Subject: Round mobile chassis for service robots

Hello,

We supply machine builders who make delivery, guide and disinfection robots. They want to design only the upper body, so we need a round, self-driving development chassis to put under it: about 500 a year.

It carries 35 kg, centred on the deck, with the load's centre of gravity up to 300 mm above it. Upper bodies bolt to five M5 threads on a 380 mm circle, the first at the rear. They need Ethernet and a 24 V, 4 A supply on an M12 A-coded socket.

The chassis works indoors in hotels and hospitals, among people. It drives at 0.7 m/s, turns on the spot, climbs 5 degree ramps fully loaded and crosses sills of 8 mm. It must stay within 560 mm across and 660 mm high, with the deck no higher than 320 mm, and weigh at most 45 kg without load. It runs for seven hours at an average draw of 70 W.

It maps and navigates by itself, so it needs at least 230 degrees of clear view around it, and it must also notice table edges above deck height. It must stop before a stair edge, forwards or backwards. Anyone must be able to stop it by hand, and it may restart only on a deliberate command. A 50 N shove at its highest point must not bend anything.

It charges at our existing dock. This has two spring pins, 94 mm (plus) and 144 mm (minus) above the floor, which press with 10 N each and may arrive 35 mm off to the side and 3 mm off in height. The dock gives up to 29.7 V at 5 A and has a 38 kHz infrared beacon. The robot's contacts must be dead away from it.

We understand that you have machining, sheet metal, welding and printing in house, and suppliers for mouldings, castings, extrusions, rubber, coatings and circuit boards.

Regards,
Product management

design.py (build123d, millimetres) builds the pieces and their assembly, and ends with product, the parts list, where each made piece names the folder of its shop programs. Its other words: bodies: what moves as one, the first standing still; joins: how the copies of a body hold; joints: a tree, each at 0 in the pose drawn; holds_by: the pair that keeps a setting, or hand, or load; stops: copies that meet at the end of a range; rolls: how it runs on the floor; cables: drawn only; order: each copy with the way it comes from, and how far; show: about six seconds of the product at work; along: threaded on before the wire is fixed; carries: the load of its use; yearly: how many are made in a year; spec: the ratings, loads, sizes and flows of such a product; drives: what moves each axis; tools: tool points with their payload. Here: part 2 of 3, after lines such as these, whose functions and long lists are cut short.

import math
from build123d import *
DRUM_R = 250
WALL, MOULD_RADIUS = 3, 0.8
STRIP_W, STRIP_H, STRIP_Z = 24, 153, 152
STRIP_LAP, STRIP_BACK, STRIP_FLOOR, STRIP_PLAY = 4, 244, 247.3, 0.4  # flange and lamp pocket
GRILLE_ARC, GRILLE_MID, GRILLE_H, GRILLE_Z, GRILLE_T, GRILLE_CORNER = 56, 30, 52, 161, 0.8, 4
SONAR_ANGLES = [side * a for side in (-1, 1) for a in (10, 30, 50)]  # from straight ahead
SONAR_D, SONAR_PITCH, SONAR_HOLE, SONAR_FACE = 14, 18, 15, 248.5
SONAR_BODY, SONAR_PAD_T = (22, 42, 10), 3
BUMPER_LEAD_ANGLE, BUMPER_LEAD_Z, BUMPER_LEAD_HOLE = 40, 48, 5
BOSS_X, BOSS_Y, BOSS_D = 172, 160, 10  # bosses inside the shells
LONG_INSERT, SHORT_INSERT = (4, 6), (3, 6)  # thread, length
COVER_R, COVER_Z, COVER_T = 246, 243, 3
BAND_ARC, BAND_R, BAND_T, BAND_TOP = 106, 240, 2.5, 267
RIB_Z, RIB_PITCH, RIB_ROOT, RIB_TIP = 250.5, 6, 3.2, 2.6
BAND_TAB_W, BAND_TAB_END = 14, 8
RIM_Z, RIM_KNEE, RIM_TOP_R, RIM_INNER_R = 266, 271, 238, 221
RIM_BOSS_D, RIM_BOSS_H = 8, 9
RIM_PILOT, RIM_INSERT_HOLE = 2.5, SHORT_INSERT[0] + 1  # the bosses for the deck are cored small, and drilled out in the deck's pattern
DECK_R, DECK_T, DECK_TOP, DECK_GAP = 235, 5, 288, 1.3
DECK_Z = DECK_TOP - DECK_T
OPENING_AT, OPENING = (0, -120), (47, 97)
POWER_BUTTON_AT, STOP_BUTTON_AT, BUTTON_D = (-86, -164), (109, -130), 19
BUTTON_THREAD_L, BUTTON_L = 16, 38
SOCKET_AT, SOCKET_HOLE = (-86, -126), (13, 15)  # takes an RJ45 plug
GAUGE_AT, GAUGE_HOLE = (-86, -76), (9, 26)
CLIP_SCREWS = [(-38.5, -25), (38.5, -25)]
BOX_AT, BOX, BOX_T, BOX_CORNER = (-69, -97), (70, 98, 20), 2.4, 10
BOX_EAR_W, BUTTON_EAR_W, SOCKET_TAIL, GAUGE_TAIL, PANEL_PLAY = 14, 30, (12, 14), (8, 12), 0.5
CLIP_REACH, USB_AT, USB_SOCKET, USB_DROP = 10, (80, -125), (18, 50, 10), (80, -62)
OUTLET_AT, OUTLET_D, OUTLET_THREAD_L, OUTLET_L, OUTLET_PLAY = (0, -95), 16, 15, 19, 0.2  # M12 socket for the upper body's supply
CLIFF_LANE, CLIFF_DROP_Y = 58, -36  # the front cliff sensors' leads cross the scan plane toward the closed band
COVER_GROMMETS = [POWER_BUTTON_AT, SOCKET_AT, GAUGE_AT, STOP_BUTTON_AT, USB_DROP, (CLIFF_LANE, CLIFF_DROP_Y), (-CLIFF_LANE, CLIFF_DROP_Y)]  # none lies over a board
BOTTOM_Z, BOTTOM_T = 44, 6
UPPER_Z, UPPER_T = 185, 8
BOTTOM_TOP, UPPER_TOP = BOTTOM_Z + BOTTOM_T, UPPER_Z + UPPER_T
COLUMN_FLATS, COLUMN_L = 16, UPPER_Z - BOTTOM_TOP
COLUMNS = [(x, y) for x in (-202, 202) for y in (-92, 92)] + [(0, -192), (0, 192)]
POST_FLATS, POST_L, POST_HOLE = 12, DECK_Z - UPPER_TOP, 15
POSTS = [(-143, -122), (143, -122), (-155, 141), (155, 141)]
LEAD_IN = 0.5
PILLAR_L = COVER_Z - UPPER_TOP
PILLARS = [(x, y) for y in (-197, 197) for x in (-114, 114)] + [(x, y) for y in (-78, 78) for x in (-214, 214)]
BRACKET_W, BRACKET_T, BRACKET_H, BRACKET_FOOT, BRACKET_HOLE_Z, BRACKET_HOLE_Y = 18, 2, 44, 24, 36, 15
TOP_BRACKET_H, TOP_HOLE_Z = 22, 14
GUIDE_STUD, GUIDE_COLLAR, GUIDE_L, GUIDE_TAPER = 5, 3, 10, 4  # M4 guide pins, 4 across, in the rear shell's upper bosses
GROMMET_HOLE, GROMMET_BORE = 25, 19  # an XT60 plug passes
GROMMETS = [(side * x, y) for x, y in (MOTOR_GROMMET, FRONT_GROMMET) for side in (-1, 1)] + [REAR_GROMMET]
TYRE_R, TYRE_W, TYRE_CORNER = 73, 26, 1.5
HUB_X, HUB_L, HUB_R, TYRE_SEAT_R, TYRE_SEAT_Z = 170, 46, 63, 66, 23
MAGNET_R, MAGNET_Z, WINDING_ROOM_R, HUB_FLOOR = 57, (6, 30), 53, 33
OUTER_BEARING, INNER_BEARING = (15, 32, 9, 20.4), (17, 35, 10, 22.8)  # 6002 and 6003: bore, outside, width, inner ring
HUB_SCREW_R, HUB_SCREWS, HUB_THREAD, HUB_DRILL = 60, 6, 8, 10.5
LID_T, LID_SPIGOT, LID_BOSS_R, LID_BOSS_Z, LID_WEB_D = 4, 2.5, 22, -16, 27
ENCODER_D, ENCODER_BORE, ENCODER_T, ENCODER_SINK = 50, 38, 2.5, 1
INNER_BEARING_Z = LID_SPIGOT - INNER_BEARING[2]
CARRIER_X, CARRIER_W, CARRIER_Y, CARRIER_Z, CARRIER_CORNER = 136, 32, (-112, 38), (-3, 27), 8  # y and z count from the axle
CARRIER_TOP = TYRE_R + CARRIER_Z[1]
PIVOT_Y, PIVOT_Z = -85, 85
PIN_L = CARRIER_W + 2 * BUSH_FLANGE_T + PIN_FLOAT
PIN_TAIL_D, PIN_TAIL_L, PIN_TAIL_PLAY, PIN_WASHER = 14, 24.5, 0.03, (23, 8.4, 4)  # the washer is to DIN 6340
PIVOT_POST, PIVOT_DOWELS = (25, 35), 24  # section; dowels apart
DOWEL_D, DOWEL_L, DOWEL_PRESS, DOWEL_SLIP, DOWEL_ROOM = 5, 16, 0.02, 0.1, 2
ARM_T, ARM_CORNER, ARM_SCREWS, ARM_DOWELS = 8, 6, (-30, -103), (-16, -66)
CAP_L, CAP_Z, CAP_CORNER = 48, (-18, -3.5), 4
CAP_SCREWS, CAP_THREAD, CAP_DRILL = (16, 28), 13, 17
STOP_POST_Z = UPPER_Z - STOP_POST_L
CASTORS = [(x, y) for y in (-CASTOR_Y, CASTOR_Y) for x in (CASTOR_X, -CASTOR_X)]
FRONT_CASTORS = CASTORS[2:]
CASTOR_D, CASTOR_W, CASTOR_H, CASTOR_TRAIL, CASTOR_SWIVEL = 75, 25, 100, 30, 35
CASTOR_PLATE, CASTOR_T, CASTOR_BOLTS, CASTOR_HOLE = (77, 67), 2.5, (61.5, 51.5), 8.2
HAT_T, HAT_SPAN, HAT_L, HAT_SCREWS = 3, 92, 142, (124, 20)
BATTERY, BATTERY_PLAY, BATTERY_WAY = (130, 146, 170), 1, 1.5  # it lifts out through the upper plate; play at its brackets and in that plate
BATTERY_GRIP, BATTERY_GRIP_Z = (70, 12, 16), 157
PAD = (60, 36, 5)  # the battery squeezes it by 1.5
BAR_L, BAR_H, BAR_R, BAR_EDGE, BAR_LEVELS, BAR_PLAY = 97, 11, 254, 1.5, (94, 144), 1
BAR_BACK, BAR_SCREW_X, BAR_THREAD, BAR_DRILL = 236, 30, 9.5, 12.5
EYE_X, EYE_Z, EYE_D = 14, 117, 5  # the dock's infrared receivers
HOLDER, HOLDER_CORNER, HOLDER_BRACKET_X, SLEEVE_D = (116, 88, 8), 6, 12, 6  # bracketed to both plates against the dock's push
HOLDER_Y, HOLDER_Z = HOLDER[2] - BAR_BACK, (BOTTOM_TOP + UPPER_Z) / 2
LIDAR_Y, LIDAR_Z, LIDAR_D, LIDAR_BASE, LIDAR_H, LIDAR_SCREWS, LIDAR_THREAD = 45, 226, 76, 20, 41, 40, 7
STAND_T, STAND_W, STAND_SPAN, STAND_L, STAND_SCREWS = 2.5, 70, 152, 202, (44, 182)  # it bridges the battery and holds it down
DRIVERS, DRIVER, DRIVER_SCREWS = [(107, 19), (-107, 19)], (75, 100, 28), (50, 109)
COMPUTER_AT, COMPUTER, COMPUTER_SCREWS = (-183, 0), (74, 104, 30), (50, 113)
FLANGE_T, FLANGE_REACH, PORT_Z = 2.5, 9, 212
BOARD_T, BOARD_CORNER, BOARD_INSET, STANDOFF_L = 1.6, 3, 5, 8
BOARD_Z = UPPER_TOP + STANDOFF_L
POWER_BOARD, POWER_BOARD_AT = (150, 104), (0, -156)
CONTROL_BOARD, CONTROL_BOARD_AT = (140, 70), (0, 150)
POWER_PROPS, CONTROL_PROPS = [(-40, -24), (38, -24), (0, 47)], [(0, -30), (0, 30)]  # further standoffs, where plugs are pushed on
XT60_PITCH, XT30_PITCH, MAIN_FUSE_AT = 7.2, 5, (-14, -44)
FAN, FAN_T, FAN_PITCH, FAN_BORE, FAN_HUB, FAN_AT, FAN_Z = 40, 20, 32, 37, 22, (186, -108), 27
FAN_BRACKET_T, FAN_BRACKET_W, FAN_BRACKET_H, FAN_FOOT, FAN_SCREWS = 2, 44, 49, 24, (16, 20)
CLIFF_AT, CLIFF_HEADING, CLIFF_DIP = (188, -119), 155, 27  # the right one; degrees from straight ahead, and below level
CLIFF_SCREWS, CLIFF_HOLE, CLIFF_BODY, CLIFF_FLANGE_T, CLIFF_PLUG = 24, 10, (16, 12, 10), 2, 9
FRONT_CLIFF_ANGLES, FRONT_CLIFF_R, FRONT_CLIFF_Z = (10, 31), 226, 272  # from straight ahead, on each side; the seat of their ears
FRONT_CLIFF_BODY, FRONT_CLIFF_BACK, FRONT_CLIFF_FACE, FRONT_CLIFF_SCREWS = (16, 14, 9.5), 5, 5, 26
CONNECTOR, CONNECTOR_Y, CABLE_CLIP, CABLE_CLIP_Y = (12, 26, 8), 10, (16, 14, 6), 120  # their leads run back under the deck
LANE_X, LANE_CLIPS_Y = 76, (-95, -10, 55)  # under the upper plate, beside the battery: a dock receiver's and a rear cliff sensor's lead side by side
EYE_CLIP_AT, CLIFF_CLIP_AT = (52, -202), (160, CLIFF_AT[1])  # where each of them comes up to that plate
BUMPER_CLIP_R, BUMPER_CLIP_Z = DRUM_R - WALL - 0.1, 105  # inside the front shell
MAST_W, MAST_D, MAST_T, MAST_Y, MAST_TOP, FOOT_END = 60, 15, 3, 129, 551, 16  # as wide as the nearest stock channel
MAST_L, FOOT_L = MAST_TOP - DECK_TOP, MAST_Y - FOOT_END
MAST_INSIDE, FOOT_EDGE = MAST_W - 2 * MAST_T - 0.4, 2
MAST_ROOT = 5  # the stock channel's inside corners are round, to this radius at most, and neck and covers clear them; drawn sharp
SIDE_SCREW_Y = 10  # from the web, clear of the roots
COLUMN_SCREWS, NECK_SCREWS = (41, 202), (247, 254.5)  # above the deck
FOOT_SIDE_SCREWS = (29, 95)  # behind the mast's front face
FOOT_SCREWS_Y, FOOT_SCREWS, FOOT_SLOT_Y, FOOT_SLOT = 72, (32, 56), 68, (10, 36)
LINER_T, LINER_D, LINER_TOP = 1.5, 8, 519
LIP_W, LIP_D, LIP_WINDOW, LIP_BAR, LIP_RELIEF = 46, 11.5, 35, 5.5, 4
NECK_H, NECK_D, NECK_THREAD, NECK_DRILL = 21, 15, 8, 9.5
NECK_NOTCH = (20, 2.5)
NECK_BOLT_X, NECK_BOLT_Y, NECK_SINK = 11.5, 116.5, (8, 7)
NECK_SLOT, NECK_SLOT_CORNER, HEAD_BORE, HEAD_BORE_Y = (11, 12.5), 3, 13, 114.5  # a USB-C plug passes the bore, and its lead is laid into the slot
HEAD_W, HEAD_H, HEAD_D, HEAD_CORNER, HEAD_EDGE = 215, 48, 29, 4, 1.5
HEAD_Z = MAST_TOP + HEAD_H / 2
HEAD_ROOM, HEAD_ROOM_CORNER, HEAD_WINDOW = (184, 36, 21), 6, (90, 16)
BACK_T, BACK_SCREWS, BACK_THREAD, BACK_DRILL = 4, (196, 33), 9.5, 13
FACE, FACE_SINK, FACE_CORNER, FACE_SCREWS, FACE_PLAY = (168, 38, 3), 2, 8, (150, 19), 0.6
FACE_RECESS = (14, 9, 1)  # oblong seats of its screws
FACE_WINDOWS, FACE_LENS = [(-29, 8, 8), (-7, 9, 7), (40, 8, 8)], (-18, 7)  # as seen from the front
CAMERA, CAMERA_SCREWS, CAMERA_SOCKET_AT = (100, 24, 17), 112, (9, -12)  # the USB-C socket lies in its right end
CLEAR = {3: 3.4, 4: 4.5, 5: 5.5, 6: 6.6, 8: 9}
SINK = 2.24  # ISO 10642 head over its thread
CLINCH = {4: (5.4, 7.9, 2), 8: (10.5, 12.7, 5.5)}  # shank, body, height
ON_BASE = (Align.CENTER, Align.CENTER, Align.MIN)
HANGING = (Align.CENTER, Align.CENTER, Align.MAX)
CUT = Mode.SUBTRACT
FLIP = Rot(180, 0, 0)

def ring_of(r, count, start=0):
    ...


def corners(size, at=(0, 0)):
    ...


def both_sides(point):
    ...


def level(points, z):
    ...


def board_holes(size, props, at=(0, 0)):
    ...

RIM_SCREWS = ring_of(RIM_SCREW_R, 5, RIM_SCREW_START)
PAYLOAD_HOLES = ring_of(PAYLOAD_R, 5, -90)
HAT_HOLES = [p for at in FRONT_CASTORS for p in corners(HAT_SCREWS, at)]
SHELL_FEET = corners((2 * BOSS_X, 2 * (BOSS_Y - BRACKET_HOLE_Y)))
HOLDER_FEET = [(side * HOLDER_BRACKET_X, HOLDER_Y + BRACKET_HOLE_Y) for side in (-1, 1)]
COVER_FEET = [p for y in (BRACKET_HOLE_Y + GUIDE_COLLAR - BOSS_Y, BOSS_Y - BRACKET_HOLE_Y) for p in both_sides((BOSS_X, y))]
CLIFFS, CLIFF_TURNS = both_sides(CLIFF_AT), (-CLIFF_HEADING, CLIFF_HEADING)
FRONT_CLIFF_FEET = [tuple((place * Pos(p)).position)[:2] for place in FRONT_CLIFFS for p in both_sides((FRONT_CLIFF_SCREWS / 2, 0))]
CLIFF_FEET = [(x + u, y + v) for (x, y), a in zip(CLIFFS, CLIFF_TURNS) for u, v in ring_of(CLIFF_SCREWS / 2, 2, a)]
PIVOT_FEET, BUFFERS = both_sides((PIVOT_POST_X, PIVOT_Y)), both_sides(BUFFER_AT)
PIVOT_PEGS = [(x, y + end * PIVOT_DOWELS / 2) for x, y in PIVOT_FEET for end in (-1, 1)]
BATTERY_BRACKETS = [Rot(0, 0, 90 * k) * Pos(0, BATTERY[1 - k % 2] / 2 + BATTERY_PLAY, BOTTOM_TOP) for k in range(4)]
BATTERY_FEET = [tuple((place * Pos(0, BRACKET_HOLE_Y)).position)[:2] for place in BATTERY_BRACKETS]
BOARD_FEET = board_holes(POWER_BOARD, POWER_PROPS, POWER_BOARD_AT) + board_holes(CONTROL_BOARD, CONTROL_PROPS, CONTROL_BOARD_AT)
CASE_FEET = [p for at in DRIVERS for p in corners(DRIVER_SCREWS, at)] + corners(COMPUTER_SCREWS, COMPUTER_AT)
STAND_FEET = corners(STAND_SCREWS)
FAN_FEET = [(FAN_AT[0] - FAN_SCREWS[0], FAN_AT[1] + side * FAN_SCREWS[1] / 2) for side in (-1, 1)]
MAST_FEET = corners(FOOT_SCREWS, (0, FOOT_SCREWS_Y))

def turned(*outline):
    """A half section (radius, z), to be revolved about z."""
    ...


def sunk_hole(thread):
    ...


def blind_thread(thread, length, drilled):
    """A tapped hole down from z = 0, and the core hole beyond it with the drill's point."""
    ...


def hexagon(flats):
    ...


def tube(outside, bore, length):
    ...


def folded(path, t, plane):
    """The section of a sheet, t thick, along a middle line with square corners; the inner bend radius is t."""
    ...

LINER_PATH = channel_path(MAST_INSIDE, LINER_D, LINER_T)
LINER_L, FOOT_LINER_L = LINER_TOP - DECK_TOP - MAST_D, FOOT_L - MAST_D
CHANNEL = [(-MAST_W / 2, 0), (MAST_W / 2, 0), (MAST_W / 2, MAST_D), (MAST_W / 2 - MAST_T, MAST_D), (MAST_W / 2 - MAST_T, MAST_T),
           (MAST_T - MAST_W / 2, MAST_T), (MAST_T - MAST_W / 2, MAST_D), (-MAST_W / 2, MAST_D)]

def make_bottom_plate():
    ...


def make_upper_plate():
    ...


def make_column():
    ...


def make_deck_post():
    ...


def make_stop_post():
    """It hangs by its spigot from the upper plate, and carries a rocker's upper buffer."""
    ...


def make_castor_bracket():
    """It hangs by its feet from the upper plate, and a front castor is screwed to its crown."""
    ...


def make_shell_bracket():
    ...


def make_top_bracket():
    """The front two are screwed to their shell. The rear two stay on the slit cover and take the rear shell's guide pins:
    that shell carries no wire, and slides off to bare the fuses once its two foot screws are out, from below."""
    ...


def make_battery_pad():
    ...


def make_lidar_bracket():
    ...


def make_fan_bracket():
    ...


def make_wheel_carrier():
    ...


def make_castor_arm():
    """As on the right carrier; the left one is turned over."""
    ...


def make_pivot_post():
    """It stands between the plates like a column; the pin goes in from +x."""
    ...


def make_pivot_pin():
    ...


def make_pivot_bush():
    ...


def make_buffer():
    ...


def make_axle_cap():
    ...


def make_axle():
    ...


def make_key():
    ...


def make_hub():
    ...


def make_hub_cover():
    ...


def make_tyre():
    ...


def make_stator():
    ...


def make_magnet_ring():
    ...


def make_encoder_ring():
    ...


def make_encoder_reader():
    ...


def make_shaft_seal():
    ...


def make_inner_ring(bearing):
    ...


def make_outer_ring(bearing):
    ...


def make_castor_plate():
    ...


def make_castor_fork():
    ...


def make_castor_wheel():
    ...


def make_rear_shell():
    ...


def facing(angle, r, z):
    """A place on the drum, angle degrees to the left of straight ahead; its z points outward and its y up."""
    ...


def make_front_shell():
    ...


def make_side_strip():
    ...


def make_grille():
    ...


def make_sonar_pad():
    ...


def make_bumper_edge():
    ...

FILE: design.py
def make_slit_cover():
    """It roofs the boards, and is closed under the deck's opening but for the outlet's hole."""
    with BuildPart() as cover:
        Cylinder(COVER_R, COVER_T, align=ON_BASE)
        for points, d in (([(0, LIDAR_Y)], LIDAR_D + 4), (POSTS, POST_HOLE), (PILLARS + COVER_FEET, CLEAR[4]), (COVER_GROMMETS, GROMMET_HOLE), ([OUTLET_AT], OUTLET_D + OUTLET_PLAY)):
            with Locations(*points):
                Hole(d / 2)
    return cover.part


BAND_Z = COVER_Z + COVER_T
BAND_FEET = PILLARS[:2]


def make_ribbed_band():
    back = BAND_R + BAND_T
    ribs = [point for z in (RIB_Z + k * RIB_PITCH for k in range(3))
            for point in ((back, z - RIB_ROOT / 2), (DRUM_R, z - RIB_TIP / 2), (DRUM_R, z + RIB_TIP / 2), (back, z + RIB_ROOT / 2))]
    with BuildPart() as band:
        with BuildSketch(Plane.XZ.rotated((0, 0, -90 - BAND_ARC / 2))) as section:
            Polygon((BAND_R, BAND_Z), (back, BAND_Z), *ribs, (back, BAND_TOP), (BAND_R + 0.4, BAND_TOP), align=None)
            fillet([section.vertices().sort_by_distance(root)[0] for root in ribs if root[0] == back], MOULD_RADIUS)
        revolve(axis=Axis.Z, revolution_arc=BAND_ARC)
        with BuildSketch(Plane.XY.offset(BAND_Z)):
            with Locations(*[(x, y + BAND_TAB_END) for x, y in BAND_FEET]):
                Rectangle(BAND_TAB_W, 3 * BAND_TAB_W, align=(Align.CENTER, Align.MAX))
            Circle(back - 1, mode=Mode.INTERSECT)
            with Locations(*BAND_FEET):
                Circle(CLEAR[4] / 2, mode=CUT)
        extrude(amount=BAND_T)
    return band.part


RIM_UNDERSIDE = [(RIM_INNER_R, DECK_Z - WALL), (RIM_TOP_R - 2, DECK_Z - WALL), (RIM_TOP_R + 0.4, DECK_Z - 1), (DRUM_R - WALL - 0.2, RIM_KNEE - 1), (DRUM_R - WALL, RIM_Z)]


def moulded_rim():
    length = SHORT_INSERT[1]
    with BuildPart() as rim:
        with BuildSketch(Plane.XZ) as section:
            step = (DECK_R + DECK_GAP, DECK_Z)
            Polygon(*RIM_UNDERSIDE, (DRUM_R, RIM_Z), (DRUM_R - 0.1, RIM_KNEE), (RIM_TOP_R, DECK_TOP), (step[0] + 0.2, DECK_TOP), step, (RIM_INNER_R + 0.1, DECK_Z), align=None)
            fillet([section.vertices().sort_by_distance(corner)[0] for corner in (step, *RIM_UNDERSIDE[1:-1])], MOULD_RADIUS)
        revolve(axis=Axis.Z)
        with Locations(*level(RIM_SCREWS, DECK_Z)):
            Cone(RIM_BOSS_D / 2, RIM_BOSS_D / 2 + 0.2, RIM_BOSS_H, align=HANGING)
            Cylinder(RIM_PILOT / 2, length + 1, align=HANGING, mode=CUT)
        with Locations(*level(FRONT_CLIFF_FEET, FRONT_CLIFF_Z)):
            Cone(RIM_BOSS_D / 2, RIM_BOSS_D / 2 + 0.2, DECK_Z - WALL - FRONT_CLIFF_Z, align=ON_BASE)
            Cylinder(RIM_INSERT_HOLE / 2, length + 1, align=ON_BASE, mode=CUT)
    return rim.part


def make_rim():
    moulding = moulded_rim()
    with BuildPart() as rim:
        add(moulding)
        with Locations(*level(RIM_SCREWS, DECK_Z)):
            Hole(RIM_INSERT_HOLE / 2)
    return rim.part


# ---- Deck

def make_deck():
    with BuildPart() as deck:
        with BuildSketch():
            Circle(DECK_R)
            for at, size, radius in ((OPENING_AT, OPENING, 3), (SOCKET_AT, SOCKET_HOLE, 1), (GAUGE_AT, GAUGE_HOLE, 2), ((0, FOOT_SLOT_Y), FOOT_SLOT, 4)):
                with Locations(at):
                    RectangleRounded(*size, radius, mode=CUT)
        extrude(amount=DECK_T)
        for points, d in (([POWER_BUTTON_AT, STOP_BUTTON_AT], BUTTON_D + PANEL_PLAY), (PAYLOAD_HOLES, 5), (MAST_FEET, 4)):
            with Locations(*points):
                Hole(d / 2)
        for points, thread in ((POSTS, 6), (CLIP_SCREWS, 4), (RIM_SCREWS, 3)):
            with Locations(*level(points, DECK_T)):
                sunk_hole(thread)
    return deck.part


def in_box(at):
    return at[0] - BOX_AT[0], at[1] - BOX_AT[1]


def make_panel_box():
    """Its rim lies at z = 0. It holds the socket and the gauge up against the deck, by one ear under a screw's nut and one under the power button's."""
    width, length, depth = BOX
    with BuildPart() as box:
        with BuildSketch():
            RectangleRounded(width, length, BOX_CORNER)
        extrude(amount=-depth, taper=1.5)
        with BuildSketch():
            for (x, y), ear, d, end in ((in_box(CLIP_SCREWS[0]), BOX_EAR_W, CLEAR[4], Align.MAX), (in_box(POWER_BUTTON_AT), BUTTON_EAR_W, BUTTON_D + PANEL_PLAY, Align.MIN)):
                with Locations((x, y + math.copysign(ear / 2, y))):
                    RectangleRounded(ear, abs(y) - length / 2 + ear / 2 + BOX_CORNER, 3, align=(Align.CENTER, end))
                with Locations((x, y)):
                    Circle(d / 2, mode=CUT)
        extrude(amount=-BOX_T)
        with BuildSketch():
            RectangleRounded(width - 2 * BOX_T, length - 2 * BOX_T, BOX_CORNER - BOX_T)
        extrude(amount=BOX_T - depth, taper=1.5, mode=CUT)
        underside, floor = box.faces().filter_by(Plane.XY).sort_by(Axis.Z)[:2]
        fillet(underside.edges() + floor.edges(), MOULD_RADIUS)
        with BuildSketch():
            for at, size in ((SOCKET_AT, SOCKET_TAIL), (GAUGE_AT, GAUGE_TAIL)):
                with Locations(in_box(at)):
                    Rectangle(size[0] + PANEL_PLAY, size[1] + PANEL_PLAY)
        extrude(amount=-depth, mode=CUT)
    return box.part


def make_button():
    with BuildPart() as button:
        Cone(BUTTON_D / 2 + 1.5, BUTTON_D / 2 + 0.5, 1.2, align=ON_BASE)
        Cylinder(BUTTON_D / 2, BUTTON_THREAD_L, align=HANGING)
        Cylinder(BUTTON_D / 2 - 1, BUTTON_L - 8, align=HANGING)
        Box(12, 10, BUTTON_L, align=HANGING)  # contact block and plug
        with Locations((0, 0, 0.4)):
            Cylinder(BUTTON_D / 2 - 1.5, 1, align=ON_BASE, mode=CUT)
    return button.part


def make_panel_nut(thread):
    section = hexagon(thread + 3)
    with BuildPart() as nut:
        extrude(section, -3)
        Hole(thread / 2)
    return nut.part


def make_outlet():
    """IEC 61076-2-101, A-coded, with four sockets: two for each pole."""
    with BuildPart() as outlet:
        Cylinder(10, 4, align=ON_BASE)
        Cylinder(OUTLET_D / 2, OUTLET_THREAD_L, align=HANGING)
        Cylinder(4, OUTLET_L, align=HANGING)  # solder cups under a sleeve
        with Locations((0, 0, 4)):
            Cylinder(6, 9, align=HANGING, mode=CUT)
            Cylinder(4.1, 9, align=HANGING)
            with PolarLocations(2.5, 4, 45):
                Hole(0.6, 8)
    return outlet.part


def make_usb_socket():
    """The socket of an extension lead, with the camera's plug in it."""
    with BuildPart() as socket:
        Box(*USB_SOCKET, align=ON_BASE)
        fillet(socket.edges().filter_by(Axis.Y), 2)
    return socket.part


def make_ethernet_socket():
    with BuildPart() as socket:
        Box(17, 19, BOX[2] - BOX_T, align=HANGING)
        Box(*SOCKET_TAIL, BOX[2] + 4, align=HANGING)
        with BuildSketch():
            RectangleRounded(SOCKET_HOLE[0] - PANEL_PLAY, SOCKET_HOLE[1] - PANEL_PLAY, 1)
        extrude(amount=DECK_T)  # flush with the deck, so that a finger reaches the plug's latch
        with Locations((0, 0, DECK_T)):
            Box(8.2, 11.9, 14, align=HANGING, mode=CUT)  # RJ45 mouth
    return socket.part


def make_battery_gauge():
    with BuildPart() as gauge:
        Box(14, 34, BOX[2] - BOX_T, align=HANGING)
        Box(*GAUGE_TAIL, BOX[2] + 4, align=HANGING)
        with BuildSketch():
            RectangleRounded(GAUGE_HOLE[0] - PANEL_PLAY, GAUGE_HOLE[1] - PANEL_PLAY, 2)
        extrude(amount=DECK_T)
    return gauge.part


CLIP_LOOP = 3.3  # the cable's middle below the deck


def make_p_clip():
    with BuildPart() as clip:
        with BuildSketch(Plane.XZ):
            with Locations((-CLIP_REACH, 0)):
                Rectangle(CLIP_REACH + 5, BOX_T, align=(Align.MIN, Align.MAX))
            with Locations((-CLIP_REACH, -CLIP_LOOP)):
                Circle(CLIP_LOOP - 0.1)
                Circle(2.1, mode=CUT)
        extrude(amount=5, both=True)
        Hole(CLEAR[4] / 2)
    return clip.part


# ---- Charging contacts

def make_charging_bar():
    """Its back lies at z = 0; the crown is concentric with the drum."""
    hole = blind_thread(4, BAR_THREAD, BAR_DRILL)
    with BuildPart() as bar:
        with BuildSketch():
            SlotOverall(BAR_L, BAR_H)
        extrude(amount=BAR_R - BAR_BACK + 1)
        with Locations((0, 0, -BAR_BACK)):
            Cylinder(BAR_R, 2 * BAR_H, rotation=(90, 0, 0), mode=Mode.INTERSECT)
        fillet(bar.faces().sort_by(Axis.Z)[-1].edges(), BAR_EDGE)
        with Locations(*[Pos(side * BAR_SCREW_X, 0) * FLIP for side in (-1, 1)]):
            add(hole, mode=CUT)
    return bar.part


HOLDER_BAR_HOLES = [(side * BAR_SCREW_X, z - HOLDER_Z) for z in BAR_LEVELS for side in (1, -1)]
HOLDER_EYES = [(side * EYE_X, EYE_Z - HOLDER_Z) for side in (1, -1)]
HOLDER_THREADS = corners((2 * HOLDER_BRACKET_X, COLUMN_L - 2 * BRACKET_HOLE_Z))
HOLDER_SLEEVES, HOLDER_PLAIN = HOLDER_BAR_HOLES[::2], HOLDER_BAR_HOLES[1::2]


def make_contact_carrier():
    with BuildPart() as holder:
        with BuildSketch():
            RectangleRounded(*HOLDER[:2], HOLDER_CORNER)
        extrude(amount=HOLDER[2])
        for points, d in ((HOLDER_SLEEVES, SLEEVE_D + 0.1), (HOLDER_PLAIN, CLEAR[4]), (HOLDER_EYES, EYE_D + 0.1), (HOLDER_THREADS, 4)):
            with Locations(*points):
                Hole(d / 2)
    return holder.part


def make_contact_sleeve():
    return tube(SLEEVE_D, 4.3, HOLDER[2])  # carries the current and the screw's grip from terminal to bar


def make_dock_receiver():
    with BuildPart() as eye:
        Cylinder(EYE_D / 2, DRUM_R + HOLDER_Y - 1, align=ON_BASE)
        fillet(eye.edges().sort_by(Axis.Z)[-1], 2)
        Cylinder(4, 4, align=HANGING)
    return eye.part


TERMINAL_T, TERMINAL_REACH = 0.8, 17


def make_ring_terminal():
    with BuildPart() as terminal:
        with BuildSketch():
            Circle(4)
            Rectangle(8, 4, align=(Align.MIN, Align.CENTER))
            Circle(2.15, mode=CUT)
        extrude(amount=TERMINAL_T)
        with Locations(Pos(TERMINAL_REACH, 0, 2.7) * Rot(0, 90, 0)):
            Cylinder(2.6, 10, align=HANGING)
    return terminal.part


# ---- Mast

def mitred_channel(length, side_screws):
    """Along z from the mitre's tip, with the web at y = 0."""
    with BuildPart() as channel:
        with BuildSketch():
            Polygon(*CHANNEL, align=None)
        extrude(amount=length)
        split(bisect_by=Plane((0, 0, 0), z_dir=(0, -1, 1)), keep=Keep.TOP)
        with Locations(*[Pos(side * MAST_W / 2, SIDE_SCREW_Y, z) * Rot(0, side * 90, 0) for z in side_screws for side in (-1, 1)]):
            CounterSinkHole(CLEAR[3] / 2, SINK * 3 / 2, MAST_T, 90)
    return channel.part


def make_mast_column():
    return mitred_channel(MAST_L, COLUMN_SCREWS + NECK_SCREWS)


FOOT_HOLES = [(x, MAST_Y - y) for x, y in MAST_FEET]  # across, and along from the mitre


def make_mast_foot():
    channel = mitred_channel(FOOT_L, FOOT_SIDE_SCREWS)
    with BuildPart() as foot:
        add(channel)
        fillet(foot.edges().filter_by(Axis.X).group_by(Axis.Z)[-1].group_by(Axis.Y)[-1], FOOT_EDGE)
        with BuildSketch(Plane.XZ):
            with Locations(*FOOT_HOLES):
                Circle(CLEAR[4] / 2)
            with Locations((0, MAST_Y - FOOT_SLOT_Y)):
                RectangleRounded(*FOOT_SLOT, 4)  # the camera's cable dips under the deck here
        extrude(amount=-MAST_T, mode=CUT)
    return foot.part


LINER_THREADS = [z - MAST_D for z in COLUMN_SCREWS]
FOOT_LINER_THREADS = [z - MAST_D for z in FOOT_SIDE_SCREWS]
LINER_THREAD_Z = MAST_D - SIDE_SCREW_Y


def liner(length, threads):
    """A sheet channel along y that closes the mast's open side. Its legs, tapped M3, end short of the mast's roots."""
    with BuildPart() as cover:
        extrude(folded(LINER_PATH, LINER_T, Plane.XZ), length, dir=(0, 1, 0))
        with Locations(*[Plane.YZ * Pos(y, LINER_THREAD_Z) for y in threads]):
            Hole(3 / 2)
    return cover.part


def make_column_cover():
    return liner(LINER_L, LINER_THREADS)


def make_foot_cover():
    channel, end = liner(FOOT_LINER_L - LIP_RELIEF, FOOT_LINER_THREADS), FOOT_LINER_L - LINER_T / 2
    with BuildPart() as cover:
        add(channel)
        extrude(folded([(end - 2 * LIP_RELIEF, LINER_T / 2), (end, LINER_T / 2), (end, LIP_D)], LINER_T, Plane.YZ), LIP_W / 2, both=True)
        with Locations((0, end, LIP_BAR)):
            Box(LIP_WINDOW, 2 * LINER_T, LIP_D, align=ON_BASE, mode=CUT)  # a way in for the customer's cables
    return cover.part


NECK_Y, NECK_Z = MAST_Y - MAST_T - NECK_D / 2, MAST_TOP - NECK_H
NECK_THREADS = [(MAST_Y - SIDE_SCREW_Y - NECK_Y, DECK_TOP + z - NECK_Z) for z in NECK_SCREWS]  # y and z


def make_neck():
    hole = blind_thread(3, NECK_THREAD, NECK_DRILL)
    with BuildPart() as neck:
        Box(MAST_INSIDE, NECK_D, NECK_H, align=ON_BASE)
        fillet(neck.edges().filter_by(Axis.Z).group_by(Axis.Y)[-1], MAST_ROOT)  # so that it lies flat on the web
        with BuildSketch():
            with Locations((0, NECK_D / 2)):
                RectangleRounded(NECK_SLOT[0], 2 * NECK_SLOT[1], NECK_SLOT_CORNER)  # the mast's web closes it
        extrude(amount=NECK_H, mode=CUT)
        Box(NECK_NOTCH[0], NECK_D, NECK_NOTCH[1], align=ON_BASE, mode=CUT)
        with Locations(*[Pos(side * NECK_BOLT_X, NECK_BOLT_Y - NECK_Y) * FLIP for side in (-1, 1)]):
            CounterBoreHole(CLEAR[4] / 2, NECK_SINK[0] / 2, NECK_SINK[1])
        with Locations(*[Pos(side * MAST_INSIDE / 2, y, z) * Rot(0, side * 90, 0) for y, z in NECK_THREADS for side in (-1, 1)]):
            add(hole, mode=CUT)
    return neck.part


HEAD_BOLT_Z, HEAD_BORE_Z = (y - (MAST_Y - HEAD_D) for y in (NECK_BOLT_Y, HEAD_BORE_Y))
CAMERA_FEET = [(side * CAMERA_SCREWS / 2, 0) for side in (-1, 1)]


def make_head_housing():
    """Its open back lies at z = 0, and y is up."""
    hole = blind_thread(4, BACK_THREAD, BACK_DRILL)
    with BuildPart() as head:
        with BuildSketch():
            RectangleRounded(HEAD_W, HEAD_H, HEAD_CORNER)
        extrude(amount=HEAD_D)
        fillet(head.edges().group_by(Axis.Z)[-1], HEAD_EDGE)
        with BuildSketch():
            RectangleRounded(*HEAD_ROOM[:2], HEAD_ROOM_CORNER)
        extrude(amount=HEAD_ROOM[2], mode=CUT)
        with BuildSketch(Plane.XY.offset(HEAD_D)):
            RectangleRounded(FACE[0] + FACE_PLAY, FACE[1] + FACE_PLAY, FACE_CORNER)
        extrude(amount=-FACE_SINK, mode=CUT)
        with BuildSketch():
            RectangleRounded(*HEAD_WINDOW, HEAD_ROOM_CORNER)
        extrude(amount=HEAD_D, mode=CUT)
        with Locations(*corners(FACE_SCREWS), *CAMERA_FEET):
            Hole(3 / 2)
        with Locations(*[Pos(p) * FLIP for p in corners(BACK_SCREWS)]):
            add(hole, mode=CUT)
        with BuildSketch(Plane.XZ):
            with Locations((0, HEAD_BORE_Z)):
                Circle(HEAD_BORE / 2)
            with Locations((0, HEAD_BOLT_Z)):
                with GridLocations(2 * NECK_BOLT_X, 0, 2, 1):
                    Circle(4 / 2)
        extrude(amount=HEAD_H, mode=CUT)
    return head.part


def make_head_cover():
    with BuildPart() as cover:
        with BuildSketch():
            RectangleRounded(HEAD_W, HEAD_H, HEAD_CORNER)
        extrude(amount=BACK_T)
        fillet(cover.edges().group_by(Axis.Z)[-1], HEAD_EDGE)
        with Locations(*level(corners(BACK_SCREWS), BACK_T)):
            sunk_hole(4)
    return cover.part


FACE_SEAT = FACE[2] - FACE_RECESS[2]


def make_face_plate():
    with BuildPart() as face:
        with BuildSketch():
            RectangleRounded(*FACE[:2], FACE_CORNER)
            for x, width, height in FACE_WINDOWS:
                with Locations((x, 0)):
                    RectangleRounded(width, height, 1, mode=CUT)
            with Locations((FACE_LENS[0], 0)):
                Circle(FACE_LENS[1] / 2, mode=CUT)
        extrude(amount=FACE[2])
        with BuildSketch(Plane.XY.offset(FACE[2])):
            with Locations(*corners(FACE_SCREWS)):
                SlotOverall(*FACE_RECESS[:2])
        extrude(amount=-FACE_RECESS[2], mode=CUT)
        with Locations(*level(corners(FACE_SCREWS), FACE_SEAT)):
            sunk_hole(3)
    return face.part


def make_depth_camera():
    with BuildPart() as camera:
        Box(*CAMERA, align=HANGING)
        Box(CAMERA_SCREWS + 10, 12, 3, align=HANGING)
        with Locations(*CAMERA_FEET):
            Hole(CLEAR[3] / 2)
        with Locations(*[(window[0], 0) for window in (*FACE_WINDOWS, FACE_LENS)]):
            Cylinder(4.5, HEAD_D - FACE_SINK - HEAD_ROOM[2] - 0.5, align=ON_BASE)  # lenses and projector
        with BuildSketch(Plane.YZ.offset(-CAMERA[0] / 2)):
            with Locations(CAMERA_SOCKET_AT):
                SlotOverall(8.4, 2.6, rotation=90)
        extrude(amount=6, mode=CUT)
    return camera.part


# ---- Electronics

def bare_board(size, props):
    with BuildPart() as board:
        with BuildSketch():
            RectangleRounded(*size, BOARD_CORNER)
            with Locations(*board_holes(size, props)):
                Circle(1.6, mode=CUT)
        extrude(amount=BOARD_T)
    return board.part


def make_power_board():
    blank = bare_board(POWER_BOARD, POWER_PROPS)
    with BuildPart() as board:
        add(blank)
        with Locations(MAIN_FUSE_AT):
            Hole(2.4 / 2)  # for the fuse holder's peg
    return board.part


def make_control_board():
    return bare_board(CONTROL_BOARD, CONTROL_PROPS)


def flanged_case(size, screws, ports):
    """A finned case with a screw flange and a row of plugged sockets at each end."""
    width, length, height = size
    with BuildPart() as case:
        Box(*size, align=ON_BASE)
        Box(width, length + 2 * FLANGE_REACH, FLANGE_T, align=ON_BASE)
        with Locations(*corners(screws)):
            Hole(CLEAR[4] / 2)
        with Locations((0, 0, height)):
            with GridLocations(7, 0, 9, 1):
                Box(4, length, 4, align=HANGING, mode=CUT)
        with Locations(*[(x, 0, PORT_Z - UPPER_TOP - 1) for x in ports]):
            Box(10, length + 8, 8)
    return case.part


DRIVER_PORTS, COMPUTER_PORTS = (-14, 0, 14), (-14, 0, 14)


def make_servo_driver():
    return flanged_case(DRIVER, DRIVER_SCREWS, DRIVER_PORTS)


def make_computer():
    return flanged_case(COMPUTER, COMPUTER_SCREWS, COMPUTER_PORTS)


BATTERY_SOCKET, BATTERY_SOCKET_AT = (18, 16, 9), (-50, -55)  # XT60, its mouth toward the rear


def make_battery():
    with BuildPart() as battery:
        Box(*BATTERY, align=ON_BASE)
        fillet(battery.edges(), 4)
        with Locations(*[(0, end * (BATTERY[1] - BATTERY_GRIP[1]) / 2, BATTERY_GRIP_Z) for end in (-1, 1)]):
            Box(*BATTERY_GRIP, mode=CUT)  # finger holds
        with Locations((*BATTERY_SOCKET_AT, BATTERY[2])):
            Box(*BATTERY_SOCKET, align=ON_BASE)
    return battery.part


def make_lidar_base():
    with BuildPart() as base:
        Cylinder(LIDAR_D / 2, LIDAR_BASE, align=ON_BASE)
        Cylinder(10, LIDAR_BASE + 6, align=ON_BASE)  # its bearing
        with Locations(*corners((LIDAR_SCREWS, LIDAR_SCREWS))):
            Hole(3 / 2, LIDAR_THREAD)
    return base.part


def make_lidar_rotor():
    with BuildPart() as rotor:
        with Locations((0, 0, LIDAR_BASE + 0.5)):
            Cylinder(LIDAR_D / 2 - 2, LIDAR_H - LIDAR_BASE - 0.5, align=ON_BASE)
        fillet(rotor.edges().sort_by(Axis.Z)[-1], 4)
        Cylinder(10.05, LIDAR_BASE + 6.05, align=ON_BASE, mode=CUT)
        with Locations(*[facing(a, LIDAR_D / 2, LIDAR_BASE + 10) for a in (-20, 20)]):
            Hole(5, 6)  # laser and receiver
    return rotor.part


def make_sonar():
    """The body's face lies at z = 0; sender and receiver stand on it."""
    with BuildPart() as sonar:
        Box(*SONAR_BODY, align=HANGING)
        with GridLocations(0, SONAR_PITCH, 1, 2):
            Cylinder(SONAR_D / 2, SONAR_FACE - SONAR_R, align=ON_BASE)
    return sonar.part


SONAR_R = DRUM_R - WALL - SONAR_PAD_T


def make_cliff_sensor():
    """It hangs under the bottom plate with its plug through it, and looks along y, under the skirt."""
    length = CLIFF_BODY[1]
    with BuildPart() as sensor:
        Box(*CLIFF_BODY, align=HANGING)
        split(bisect_by=Plane(Pos(0, length / 2, -CLIFF_FLANGE_T) * Rot(-90 - CLIFF_DIP, 0, 0)), keep=Keep.BOTTOM)
        Box(CLIFF_SCREWS + 8, 9, CLIFF_FLANGE_T, align=HANGING)
        Cylinder(CLIFF_HOLE / 2 - 0.5, CLIFF_PLUG, align=ON_BASE)
        with GridLocations(CLIFF_SCREWS, 0, 2, 1):
            Hole(CLEAR[3] / 2)
    return sensor.part


def make_front_cliff_sensor():
    """It hangs by its ears, whose top lies at z = 0, and looks along y and down; its lead leaves at the back."""
    with BuildPart() as sensor:
        with Locations((0, -FRONT_CLIFF_BACK, -CLIFF_FLANGE_T)):
            Box(*FRONT_CLIFF_BODY, align=(Align.CENTER, Align.MIN, Align.MIN))
        chamfer(sensor.edges().filter_by(Axis.X).group_by(Axis.Z)[0].sort_by(Axis.Y)[-1], FRONT_CLIFF_FACE)  # its window
        Box(FRONT_CLIFF_SCREWS + RIM_BOSS_D, RIM_BOSS_D, CLIFF_FLANGE_T, align=HANGING)
        with GridLocations(FRONT_CLIFF_SCREWS, 0, 2, 1):
            Hole(CLEAR[3] / 2)
    return sensor.part

def make_cliff_connector():
    """Socket and latching plug, mated."""
    with BuildPart() as connector:
        Box(*CONNECTOR, align=HANGING)
        fillet(connector.edges().filter_by(Axis.Y).group_by(Axis.Z)[0], 1.5)
    return connector.part


LEAD_DROP, LEAD_PITCH = 3.5, 3.2  # the leads' middle below a clip's pad, and their spacing


def make_cable_clip():
    width, length, height = CABLE_CLIP
    with BuildPart() as clip:
        Box(*CABLE_CLIP, align=HANGING)
        with Locations((width / 4, 0, -LEAD_DROP)):
            Box(width, length, LEAD_PITCH, mode=CUT)
    return clip.part


LAMP = (2, 10, 136)


def make_lamp_strip():
    with BuildPart() as lamp:
        Box(*LAMP, align=(Align.MAX, Align.CENTER, Align.CENTER))
    return lamp.part


def make_fan_frame():
    with BuildPart() as frame:
        with BuildSketch():
            RectangleRounded(FAN, FAN, 3.4)
            Circle(FAN_BORE / 2, mode=CUT)
            with GridLocations(FAN_PITCH, FAN_PITCH, 2, 2):
                Circle(CLEAR[3] / 2, mode=CUT)
        extrude(amount=FAN_T)
        Cylinder(FAN_HUB / 2, 2.5, align=ON_BASE)
        Cylinder(1.5, FAN_T / 2, align=ON_BASE)
        with PolarLocations(FAN_BORE / 2 - 4, 3):
            Box(10, 3.8, 2.5, align=ON_BASE)
    return frame.part


def make_fan_rotor():
    with BuildPart() as rotor:
        with Locations((0, 0, 11)):
            Cylinder(FAN_HUB / 2, 16.5)
            with PolarLocations(13.3, 7):
                Box(8, 0.8, 14, rotation=(35, 0, 0))
        Cylinder(1.53, FAN_T / 2 + 0.05, align=ON_BASE, mode=CUT)
    return rotor.part


def make_grommet(panel):
    bore, waist, lip = GROMMET_BORE / 2, GROMMET_HOLE / 2, GROMMET_HOLE / 2 + 2
    with BuildPart() as grommet:
        revolve(turned((bore, -2), (waist - 1, -2), (waist + 1.2, 0), (waist, 0), (waist, panel), (lip, panel), (lip, panel + 2), (bore, panel + 2)), Axis.Z)
    return grommet.part


# ---- Fasteners

def screw(outline, thread, length, key, top):
    with BuildPart() as part:
        revolve(turned((0, -length), (0.4 * thread, -length), (thread / 2, 0.1 * thread - length), *outline, (0, top)), Axis.Z)
        with BuildSketch(Plane.XY.offset(top)):
            RegularPolygon(key / 2, 6, major_radius=False)
        extrude(amount=-0.4 * thread, mode=CUT)
    return part.part


def make_sunk_screw(thread, length):
    return screw([(thread / 2, -(SINK - 1) * thread / 2), (SINK * thread / 2, 0)], thread, length, {3: 2, 4: 2.5, 6: 4}[thread], 0)


def make_button_screw(thread, length):
    r, h = {3: 5.7, 4: 7.6, 5: 9.5, 6: 10.5}[thread] / 2, 0.55 * thread
    return screw([(thread / 2, 0), (r, 0), (r, 0.15 * h), (0.8 * r, 0.65 * h), (0.5 * r, h)], thread, length, {3: 2, 4: 2.5, 5: 3, 6: 4}[thread], h)


def make_cap_screw(thread, length):
    r = {3: 5.5, 4: 7, 5: 8.5, 8: 13}[thread] / 2
    return screw([(thread / 2, 0), (r, 0), (r, 0.9 * thread), (0.9 * r, thread)], thread, length, {3: 2.5, 4: 3, 5: 4, 8: 6}[thread], thread)


def make_hex_screw(thread, length):
    flats, height = {8: (13, 5.3)}[thread]
    head = hexagon(flats)
    with BuildPart() as part:
        extrude(head, height)
        Cylinder(thread / 2, length, align=HANGING)
        chamfer(part.edges().sort_by(Axis.Z)[0], 0.6)
    return part.part


def make_dowel():
    with BuildPart() as dowel:
        Cylinder(DOWEL_D / 2, DOWEL_L, align=ON_BASE)
        chamfer(dowel.edges().filter_by(GeomType.CIRCLE), LEAD_IN)
    return dowel.part


def make_guide_pin():
    """The collar's seat lies at z = 0."""
    collar, tip = hexagon(7), GUIDE_COLLAR + GUIDE_L
    with BuildPart() as pin:
        revolve(turned((0, -GUIDE_STUD), (2, -GUIDE_STUD), (2, tip - GUIDE_TAPER), (0.8, tip), (0, tip)), Axis.Z)
        extrude(collar, GUIDE_COLLAR)
    return pin.part


def make_lock_nut(thread):
    flats, body, height = {4: (7, 3.2, 5)}[thread]
    with BuildPart() as nut:
        with BuildSketch():
            RegularPolygon(flats / 2, 6, major_radius=False)
        extrude(amount=body)
        Cylinder(flats / 2 - 0.5, height, align=ON_BASE)
        Hole(thread / 2)
    return nut.part


def make_nut(thread):
    flats, height = {3: (5.5, 2.4)}[thread]
    with BuildPart() as nut:
        with BuildSketch():
            RegularPolygon(flats / 2, 6, major_radius=False)
        extrude(amount=height)
        Hole(thread / 2)
    return nut.part


def make_clinch_nut(thread):
    shank, body, height = CLINCH[thread]
    with BuildPart() as nut:
        Cylinder(body / 2, height, align=ON_BASE)
        Cylinder(shank / 2, 0.9, align=HANGING)
        Hole(thread / 2)
    return nut.part


def make_insert(thread, length):
    with BuildPart() as insert:
        Cylinder((thread + 1) / 2, length, align=HANGING)
        Hole(thread / 2)
    return insert.part


STUD_L = 6


def make_standoff(thread, length):
    with BuildPart() as standoff:
        with BuildSketch():
            RegularPolygon({3: 5.5, 4: 7}[thread] / 2, 6, major_radius=False)
        extrude(amount=length)
        Cylinder(thread / 2, STUD_L, align=HANGING)
        with Locations((0, 0, length)):
            Hole(thread / 2, 2 * thread)
    return standoff.part


# ---- Places

def at(points, z, turn=Rot(0, 0, 0)):
    return [Pos(x, y, z) * turn for x, y in points]


def each(outer, *inner):
    return [a * b for a in outer for b in inner]


SIDES = [Rot(0, 0, 0), Rot(0, 0, 180)]  # right, left
CARRIERS = at([(CARRIER_X, 0), (-CARRIER_X, 0)], TYRE_R)
ARMS = [Pos(CARRIER_X, 0, CARRIER_TOP), Pos(-CARRIER_X, 0, CARRIER_TOP + ARM_T) * Rot(0, 180, 0)]
PIVOTS = [Pos(side * CARRIER_X, PIVOT_Y, PIVOT_Z) * Rot(0, -side * 90, 0) for side in (1, -1)]  # z points inward
PIVOT_POSTS = [Pos(*foot, BOTTOM_TOP) * half for foot, half in zip(PIVOT_FEET, SIDES[::-1])]
PIN_TAILS = each(PIVOTS, Pos(0, 0, -PIN_L / 2 - PIVOT_POST[0]) * FLIP)
HUBS = each(SIDES, Pos(HUB_X, 0, TYRE_R) * Rot(0, 90, 0))
CASTOR_TURN = Rot(0, 0, CASTOR_SWIVEL - 90)
CASTOR_BOLT_HOLES = [p for castor in CASTORS for p in corners(CASTOR_BOLTS, castor)]
HOLDER_PLACE = Pos(0, HOLDER_Y, HOLDER_Z) * Rot(90, 0, 0)
HOLDER_BRACKETS = [Pos(side * HOLDER_BRACKET_X, HOLDER_Y, z) * Rot(0, turn, 0) for z, turn in ((BOTTOM_TOP, 0), (UPPER_Z, 180)) for side in (1, -1)]
LOW_BRACKETS, TOP_SEATS = ([half * Pos(side * BOSS_X, -BOSS_Y, z) * Rot(0, turn, 0) for half in SIDES for side in (1, -1)] for z, turn in ((BOTTOM_TOP, 0), (COVER_Z, 180)))
TOP_BRACKETS = each(TOP_SEATS[:2], Pos(0, GUIDE_COLLAR)) + TOP_SEATS[2:]
BRACKET_EYE, TOP_EYE = (Pos(0, 0, z) * Rot(-90, 0, 0) for z in (BRACKET_HOLE_Z, TOP_HOLE_Z))
LOW_EYES, TOP_EYES = each(LOW_BRACKETS, BRACKET_EYE), each(TOP_SEATS, TOP_EYE)  # the rear shell's first
SONARS = [facing(a, SONAR_R, GRILLE_Z) for a in SONAR_ANGLES]
DECK_CLIPS = [place * half for place, half in zip(at(both_sides((CLIFF_LANE, CABLE_CLIP_Y)), DECK_Z), SIDES[::-1])]
PLATE_CLIPS = [place * half for y in LANE_CLIPS_Y for place, half in zip(at(both_sides((LANE_X, y)), UPPER_Z), SIDES[::-1])]  # each is closed on the side to which its leads pull
PLATE_CLIPS += at(both_sides(EYE_CLIP_AT) + both_sides(CLIFF_CLIP_AT), UPPER_Z, Rot(0, 0, -90))
BUMPER_CLIP = facing(BUMPER_LEAD_ANGLE, BUMPER_CLIP_R, BUMPER_CLIP_Z)
FAN_BRACKET = Pos(*FAN_AT, UPPER_TOP) * Rot(0, 0, 90)
FAN_PLACE = FAN_BRACKET * Pos(0, 0, FAN_Z) * Rot(90, 0, 0)
MAST_COLUMN = Pos(0, MAST_Y, DECK_TOP) * Rot(0, 0, 180)
MAST_FOOT = Pos(0, MAST_Y, DECK_TOP) * Rot(90, 0, 0)
MAST_CORNER = Pos(0, MAST_Y - MAST_D, DECK_TOP + MAST_D)
COLUMN_COVER, FOOT_COVER = MAST_CORNER * Rot(90, 180, 0), MAST_CORNER * FLIP
HEAD = Pos(0, MAST_Y - HEAD_D, HEAD_Z) * Rot(90, 180, 0)


def mast_screws(channel, heights):
    return [channel * Pos(side * MAST_W / 2, SIDE_SCREW_Y, z) * Rot(0, side * 90, 0) for side in (-1, 1) for z in heights]


if __name__ == "__main__":
    column, deck_post, pivot_post, pivot_pin, pivot_bush = make_column(), make_deck_post(), make_pivot_post(), make_pivot_pin(), make_pivot_bush()
    castor_bracket, castor_plate, castor_fork, castor_wheel = make_castor_bracket(), make_castor_plate(), make_castor_fork(), make_castor_wheel()
    carrier, axle_cap, castor_arm, dowel, pin_washer = make_wheel_carrier(), make_axle_cap(), make_castor_arm(), make_dowel(), tube(*PIN_WASHER)
    buffer, stop_post, top_bracket, guide_pin = make_buffer(), make_stop_post(), make_top_bracket(), make_guide_pin()
    axle, key, stator, magnet_ring, hub, hub_cover, tyre = make_axle(), make_key(), make_stator(), make_magnet_ring(), make_hub(), make_hub_cover(), make_tyre()
    encoder_ring, encoder_reader, shaft_seal = make_encoder_ring(), make_encoder_reader(), make_shaft_seal()
    cover_race, cover_bearing = make_inner_ring(INNER_BEARING), make_outer_ring(INNER_BEARING)
    hub_race, hub_bearing = make_inner_ring(OUTER_BEARING), make_outer_ring(OUTER_BEARING)
    shell_bracket, side_strip, lamp_strip, grille, sonar, sonar_pad = make_shell_bracket(), make_side_strip(), make_lamp_strip(), make_grille(), make_sonar(), make_sonar_pad()
    bar, sleeve, receiver, terminal, cliff_sensor = make_charging_bar(), make_contact_sleeve(), make_dock_receiver(), make_ring_terminal(), make_cliff_sensor()
    front_cliff_sensor, cliff_connector, cable_clip = make_front_cliff_sensor(), make_cliff_connector(), make_cable_clip()
    driver, grommet, cover_grommet, button_nut = make_servo_driver(), make_grommet(UPPER_T), make_grommet(COVER_T), make_panel_nut(BUTTON_D)
    frame_screw, clip_screw, back_screw, small_sunk_screw, neck_screw = (make_sunk_screw(*size) for size in ((6, 16), (4, 16), (4, 12), (3, 8), (3, 10)))
    m6_screw, m5_screw, m4_screw, long_m4_screw, bar_screw = (make_button_screw(*size) for size in ((6, 16), (5, 8), (4, 8), (4, 10), (4, 16)))
    short_m3_screw, lidar_screw, fan_screw, foot_screw, hat_screw = (make_button_screw(*size) for size in ((3, 6), (3, 8), (3, 25), (4, 12), (6, 10)))
    cap_screw, hub_screw, head_screw, camera_screw, arm_screw, pin_screw = (make_cap_screw(*size) for size in ((5, 25), (3, 10), (4, 20), (3, 8), (8, 20), (8, 16)))
    castor_screw, castor_nut = make_hex_screw(8, 12), make_clinch_nut(8)
    clip_nut, fan_nut, bracket_nut = make_lock_nut(4), make_nut(3), make_clinch_nut(4)
    shell_insert, rim_insert = make_insert(*LONG_INSERT), make_insert(*SHORT_INSERT)
    pillar, standoff = make_standoff(4, PILLAR_L), make_standoff(3, STANDOFF_L)
    assembly = Compound(children=[
        Pos(0, 0, BOTTOM_Z) * make_bottom_plate(),  # Bottom plate-1
        Pos(0, 0, UPPER_Z) * make_upper_plate(),  # Upper plate-1
        *[place * column for place in at(COLUMNS, BOTTOM_TOP)],  # Column
        *[place * deck_post for place in at(POSTS, UPPER_TOP)],  # Deck post
        *[place * stop_post for place in at(BUFFERS, UPPER_Z, FLIP)],  # Stop post
        *[place * frame_screw for place in at(COLUMNS, BOTTOM_Z, FLIP) + at(COLUMNS, UPPER_TOP) + at(POSTS, UPPER_Z, FLIP) + at(POSTS, DECK_TOP) + at(PIVOT_FEET + BUFFERS, UPPER_TOP)],  # Frame screw
        *[place * grommet for place in at(GROMMETS, UPPER_Z)],  # Grommet
        *[place * castor_bracket for place in at(FRONT_CASTORS, UPPER_Z, FLIP)],  # Castor bracket
        *[place * hat_screw for place in at(HAT_HOLES, UPPER_Z - HAT_T, FLIP)],  # Hat screw
        *[place * castor_plate for place in at(CASTORS, CASTOR_H)],  # Castor plate
        *[place * castor_fork for place in at(CASTORS, CASTOR_H, CASTOR_TURN)],  # Castor fork
        *[place * castor_wheel for place in at(CASTORS, CASTOR_H, CASTOR_TURN)],  # Castor wheel
        *[place * castor_screw for place in at(CASTOR_BOLT_HOLES, CASTOR_H - CASTOR_T, FLIP)],  # Castor screw
        *[place * castor_nut for place in at(CASTOR_BOLT_HOLES[8:], CASTOR_H + HAT_T)],  # Castor nut
        *[place * carrier for place in CARRIERS],  # Wheel carrier
        *[place * axle_cap for place in CARRIERS],  # Axle cap
        *[place * cap_screw for place in each(CARRIERS, *at(corners(CAP_SCREWS), CAP_Z[0], FLIP))],  # Cap screw
        *[place * castor_arm for place in ARMS],  # Castor arm
        *[place * arm_screw for place in each(CARRIERS, *[Pos(0, y, CARRIER_Z[1] + ARM_T) for y in ARM_SCREWS])],  # Arm screw
        *[place * dowel for place in each(CARRIERS, *[Pos(0, y, CARRIER_Z[1] + ARM_T - DOWEL_L) for y in ARM_DOWELS]) + at(PIVOT_PEGS, BOTTOM_Z)],  # Dowel
        *[place * pivot_post for place in PIVOT_POSTS],  # Pivot post
        *[place * m6_screw for place in at(PIVOT_FEET, BOTTOM_Z, FLIP)],  # Post screw
        *[place * pivot_bush for place in each(PIVOTS, FLIP * Pos(0, 0, CARRIER_W / 2), Pos(0, 0, CARRIER_W / 2))],  # Pivot bush
        *[place * pivot_pin for place in each(PIVOTS, Pos(0, 0, -PIN_L / 2))],  # Pivot pin
        *[place * pin_washer for place in PIN_TAILS],  # Pin washer
        *[place * pin_screw for place in each(PIN_TAILS, Pos(0, 0, PIN_WASHER[2]))],  # Pin screw
        *[place * buffer for place in at(BUFFERS, BOTTOM_TOP) + at(BUFFERS, STOP_POST_Z, FLIP)],  # Buffer
        *[place * axle for place in HUBS],  # Axle
        *[place * key for place in HUBS],  # Key
        *[place * stator for place in HUBS],  # Stator
        *[place * encoder_reader for place in HUBS],  # Encoder reader
        *[place * magnet_ring for place in HUBS],  # Magnet ring
        *[place * hub for place in HUBS],  # Hub
        *[place * hub_cover for place in HUBS],  # Hub cover
        *[place * tyre for place in each(HUBS, Pos(0, 0, TYRE_SEAT_Z))],  # Tyre
        *[place * encoder_ring for place in each(HUBS, Pos(0, 0, LID_SPIGOT - ENCODER_SINK))],  # Encoder ring
        *[place * shaft_seal for place in each(HUBS, Pos(0, 0, LID_BOSS_Z))],  # Shaft seal
        *[place * cover_race for place in each(HUBS, Pos(0, 0, INNER_BEARING_Z))],  # Cover bearing inner ring
        *[place * cover_bearing for place in each(HUBS, Pos(0, 0, INNER_BEARING_Z))],  # Cover bearing outer ring
        *[place * hub_race for place in each(HUBS, Pos(0, 0, HUB_FLOOR))],  # Hub bearing inner ring
        *[place * hub_bearing for place in each(HUBS, Pos(0, 0, HUB_FLOOR))],  # Hub bearing outer ring
        *[place * hub_screw for place in each(HUBS, *at(ring_of(HUB_SCREW_R, HUB_SCREWS), -LID_T, FLIP))],  # Hub screw
        Pos(0, 0, BOTTOM_TOP) * make_battery(),  # Battery-1
        Pos(0, 0, LIDAR_Z - STAND_T - PAD[2]) * make_battery_pad(),  # Battery pad-1
        *[Pos(x, y, BOTTOM_Z) * Rot(0, 0, a) * cliff_sensor for (x, y), a in zip(CLIFFS, CLIFF_TURNS)],  # Cliff sensor
        HOLDER_PLACE * make_contact_carrier(),  # Contact carrier-1
        *[HOLDER_PLACE * Pos(0, z - HOLDER_Z, HOLDER[2]) * bar for z in BAR_LEVELS],  # Charging bar
        *[HOLDER_PLACE * place * receiver for place in at(HOLDER_EYES, 0)],  # Dock receiver
        *[HOLDER_PLACE * place * sleeve for place in at(HOLDER_SLEEVES, 0)],  # Contact sleeve
        *[HOLDER_PLACE * place * terminal for place in at(HOLDER_SLEEVES, 0, Rot(0, 0, 90) * FLIP)],  # Ring terminal
        *[HOLDER_PLACE * place * bar_screw for place in at(HOLDER_SLEEVES, -TERMINAL_T, FLIP) + at(HOLDER_PLAIN, 0, FLIP)],  # Bar screw
        *[place * shell_bracket for place in LOW_BRACKETS + HOLDER_BRACKETS + BATTERY_BRACKETS],  # Shell bracket
        *[place * top_bracket for place in TOP_BRACKETS],  # Top bracket
        *[place * bracket_nut for place in each(LOW_BRACKETS + HOLDER_BRACKETS + TOP_BRACKETS, Pos(0, BRACKET_HOLE_Y, BRACKET_T))],  # Bracket nut
        *[place * m5_screw for place in at(BATTERY_FEET, BOTTOM_TOP + BRACKET_T)],  # Bracket screw
        *[place * shell_insert for place in LOW_EYES + TOP_EYES],  # Shell insert
        *[place * guide_pin for place in TOP_EYES[:2]],  # Guide pin
        *[place * m4_screw for place in each(LOW_EYES + TOP_EYES[2:] + each(HOLDER_BRACKETS, BRACKET_EYE), Pos(0, 0, BRACKET_T))],  # Shell screw
        *[place * foot_screw for place in at(HOLDER_FEET + SHELL_FEET, BOTTOM_Z, FLIP) + at(HOLDER_FEET, UPPER_TOP)],  # Foot screw
        *[place * driver for place in at(DRIVERS, UPPER_TOP)],  # Servo driver
        Pos(*COMPUTER_AT, UPPER_TOP) * make_computer(),  # Computer-1
        Pos(*POWER_BOARD_AT, BOARD_Z) * make_power_board(),  # Power board-1
        Pos(*CONTROL_BOARD_AT, BOARD_Z) * make_control_board(),  # Control board-1
        *[place * standoff for place in at(BOARD_FEET, UPPER_TOP)],  # Board standoff
        *[place * short_m3_screw for place in at(CLIFF_FEET, BOTTOM_Z - CLIFF_FLANGE_T, FLIP) + at(BOARD_FEET, BOARD_Z + BOARD_T) + at(FRONT_CLIFF_FEET, FRONT_CLIFF_Z - CLIFF_FLANGE_T, FLIP)],  # Sensor screw
        *[place * lidar_screw for place in at(corners((LIDAR_SCREWS, LIDAR_SCREWS), (0, LIDAR_Y)), LIDAR_Z - STAND_T, FLIP)],  # Lidar screw
        *[place * m4_screw for place in at(CASE_FEET, UPPER_TOP + FLANGE_T) + at(FAN_FEET, UPPER_TOP + FAN_BRACKET_T) + at(STAND_FEET, UPPER_TOP + STAND_T)],  # Tray screw
        Pos(0, 0, UPPER_TOP) * make_lidar_bracket(),  # Lidar bracket-1
        Pos(0, LIDAR_Y, LIDAR_Z) * make_lidar_base(),  # Lidar base-1
        Pos(0, LIDAR_Y, LIDAR_Z) * make_lidar_rotor(),  # Lidar rotor-1
        FAN_BRACKET * make_fan_bracket(),  # Fan bracket-1
        FAN_PLACE * make_fan_frame(),  # Fan frame-1
        FAN_PLACE * make_fan_rotor(),  # Fan rotor-1
        *[FAN_PLACE * place * fan_screw for place in at(corners((FAN_PITCH, FAN_PITCH)), FAN_T)],  # Fan screw
        *[FAN_PLACE * place * fan_nut for place in at(corners((FAN_PITCH, FAN_PITCH)), -FAN_BRACKET_T, FLIP)],  # Fan nut
        Pos(0, 0, 0) * make_rear_shell(),  # Rear shell-1
        Pos(0, 0, 0) * make_front_shell(),  # Front shell-1
        *[place * side_strip for place in each(SIDES, Pos(0, 0, STRIP_Z))],  # Side strip
        *[place * lamp_strip for place in each(SIDES, Pos(STRIP_FLOOR, 0, STRIP_Z))],  # Lamp strip
        *[Rot(0, 0, side * GRILLE_MID) * Pos(0, 0, GRILLE_Z) * grille for side in (-1, 1)],  # Grille
        *[place * sonar for place in SONARS],  # Sonar
        *[place * sonar_pad for place in SONARS],  # Sonar pad
        Pos(0, 0, 0) * make_bumper_edge(),  # Bumper edge-1
        *[place * pillar for place in at(PILLARS, UPPER_TOP)],  # Cover standoff
        Pos(0, 0, COVER_Z) * make_slit_cover(),  # Slit cover-1
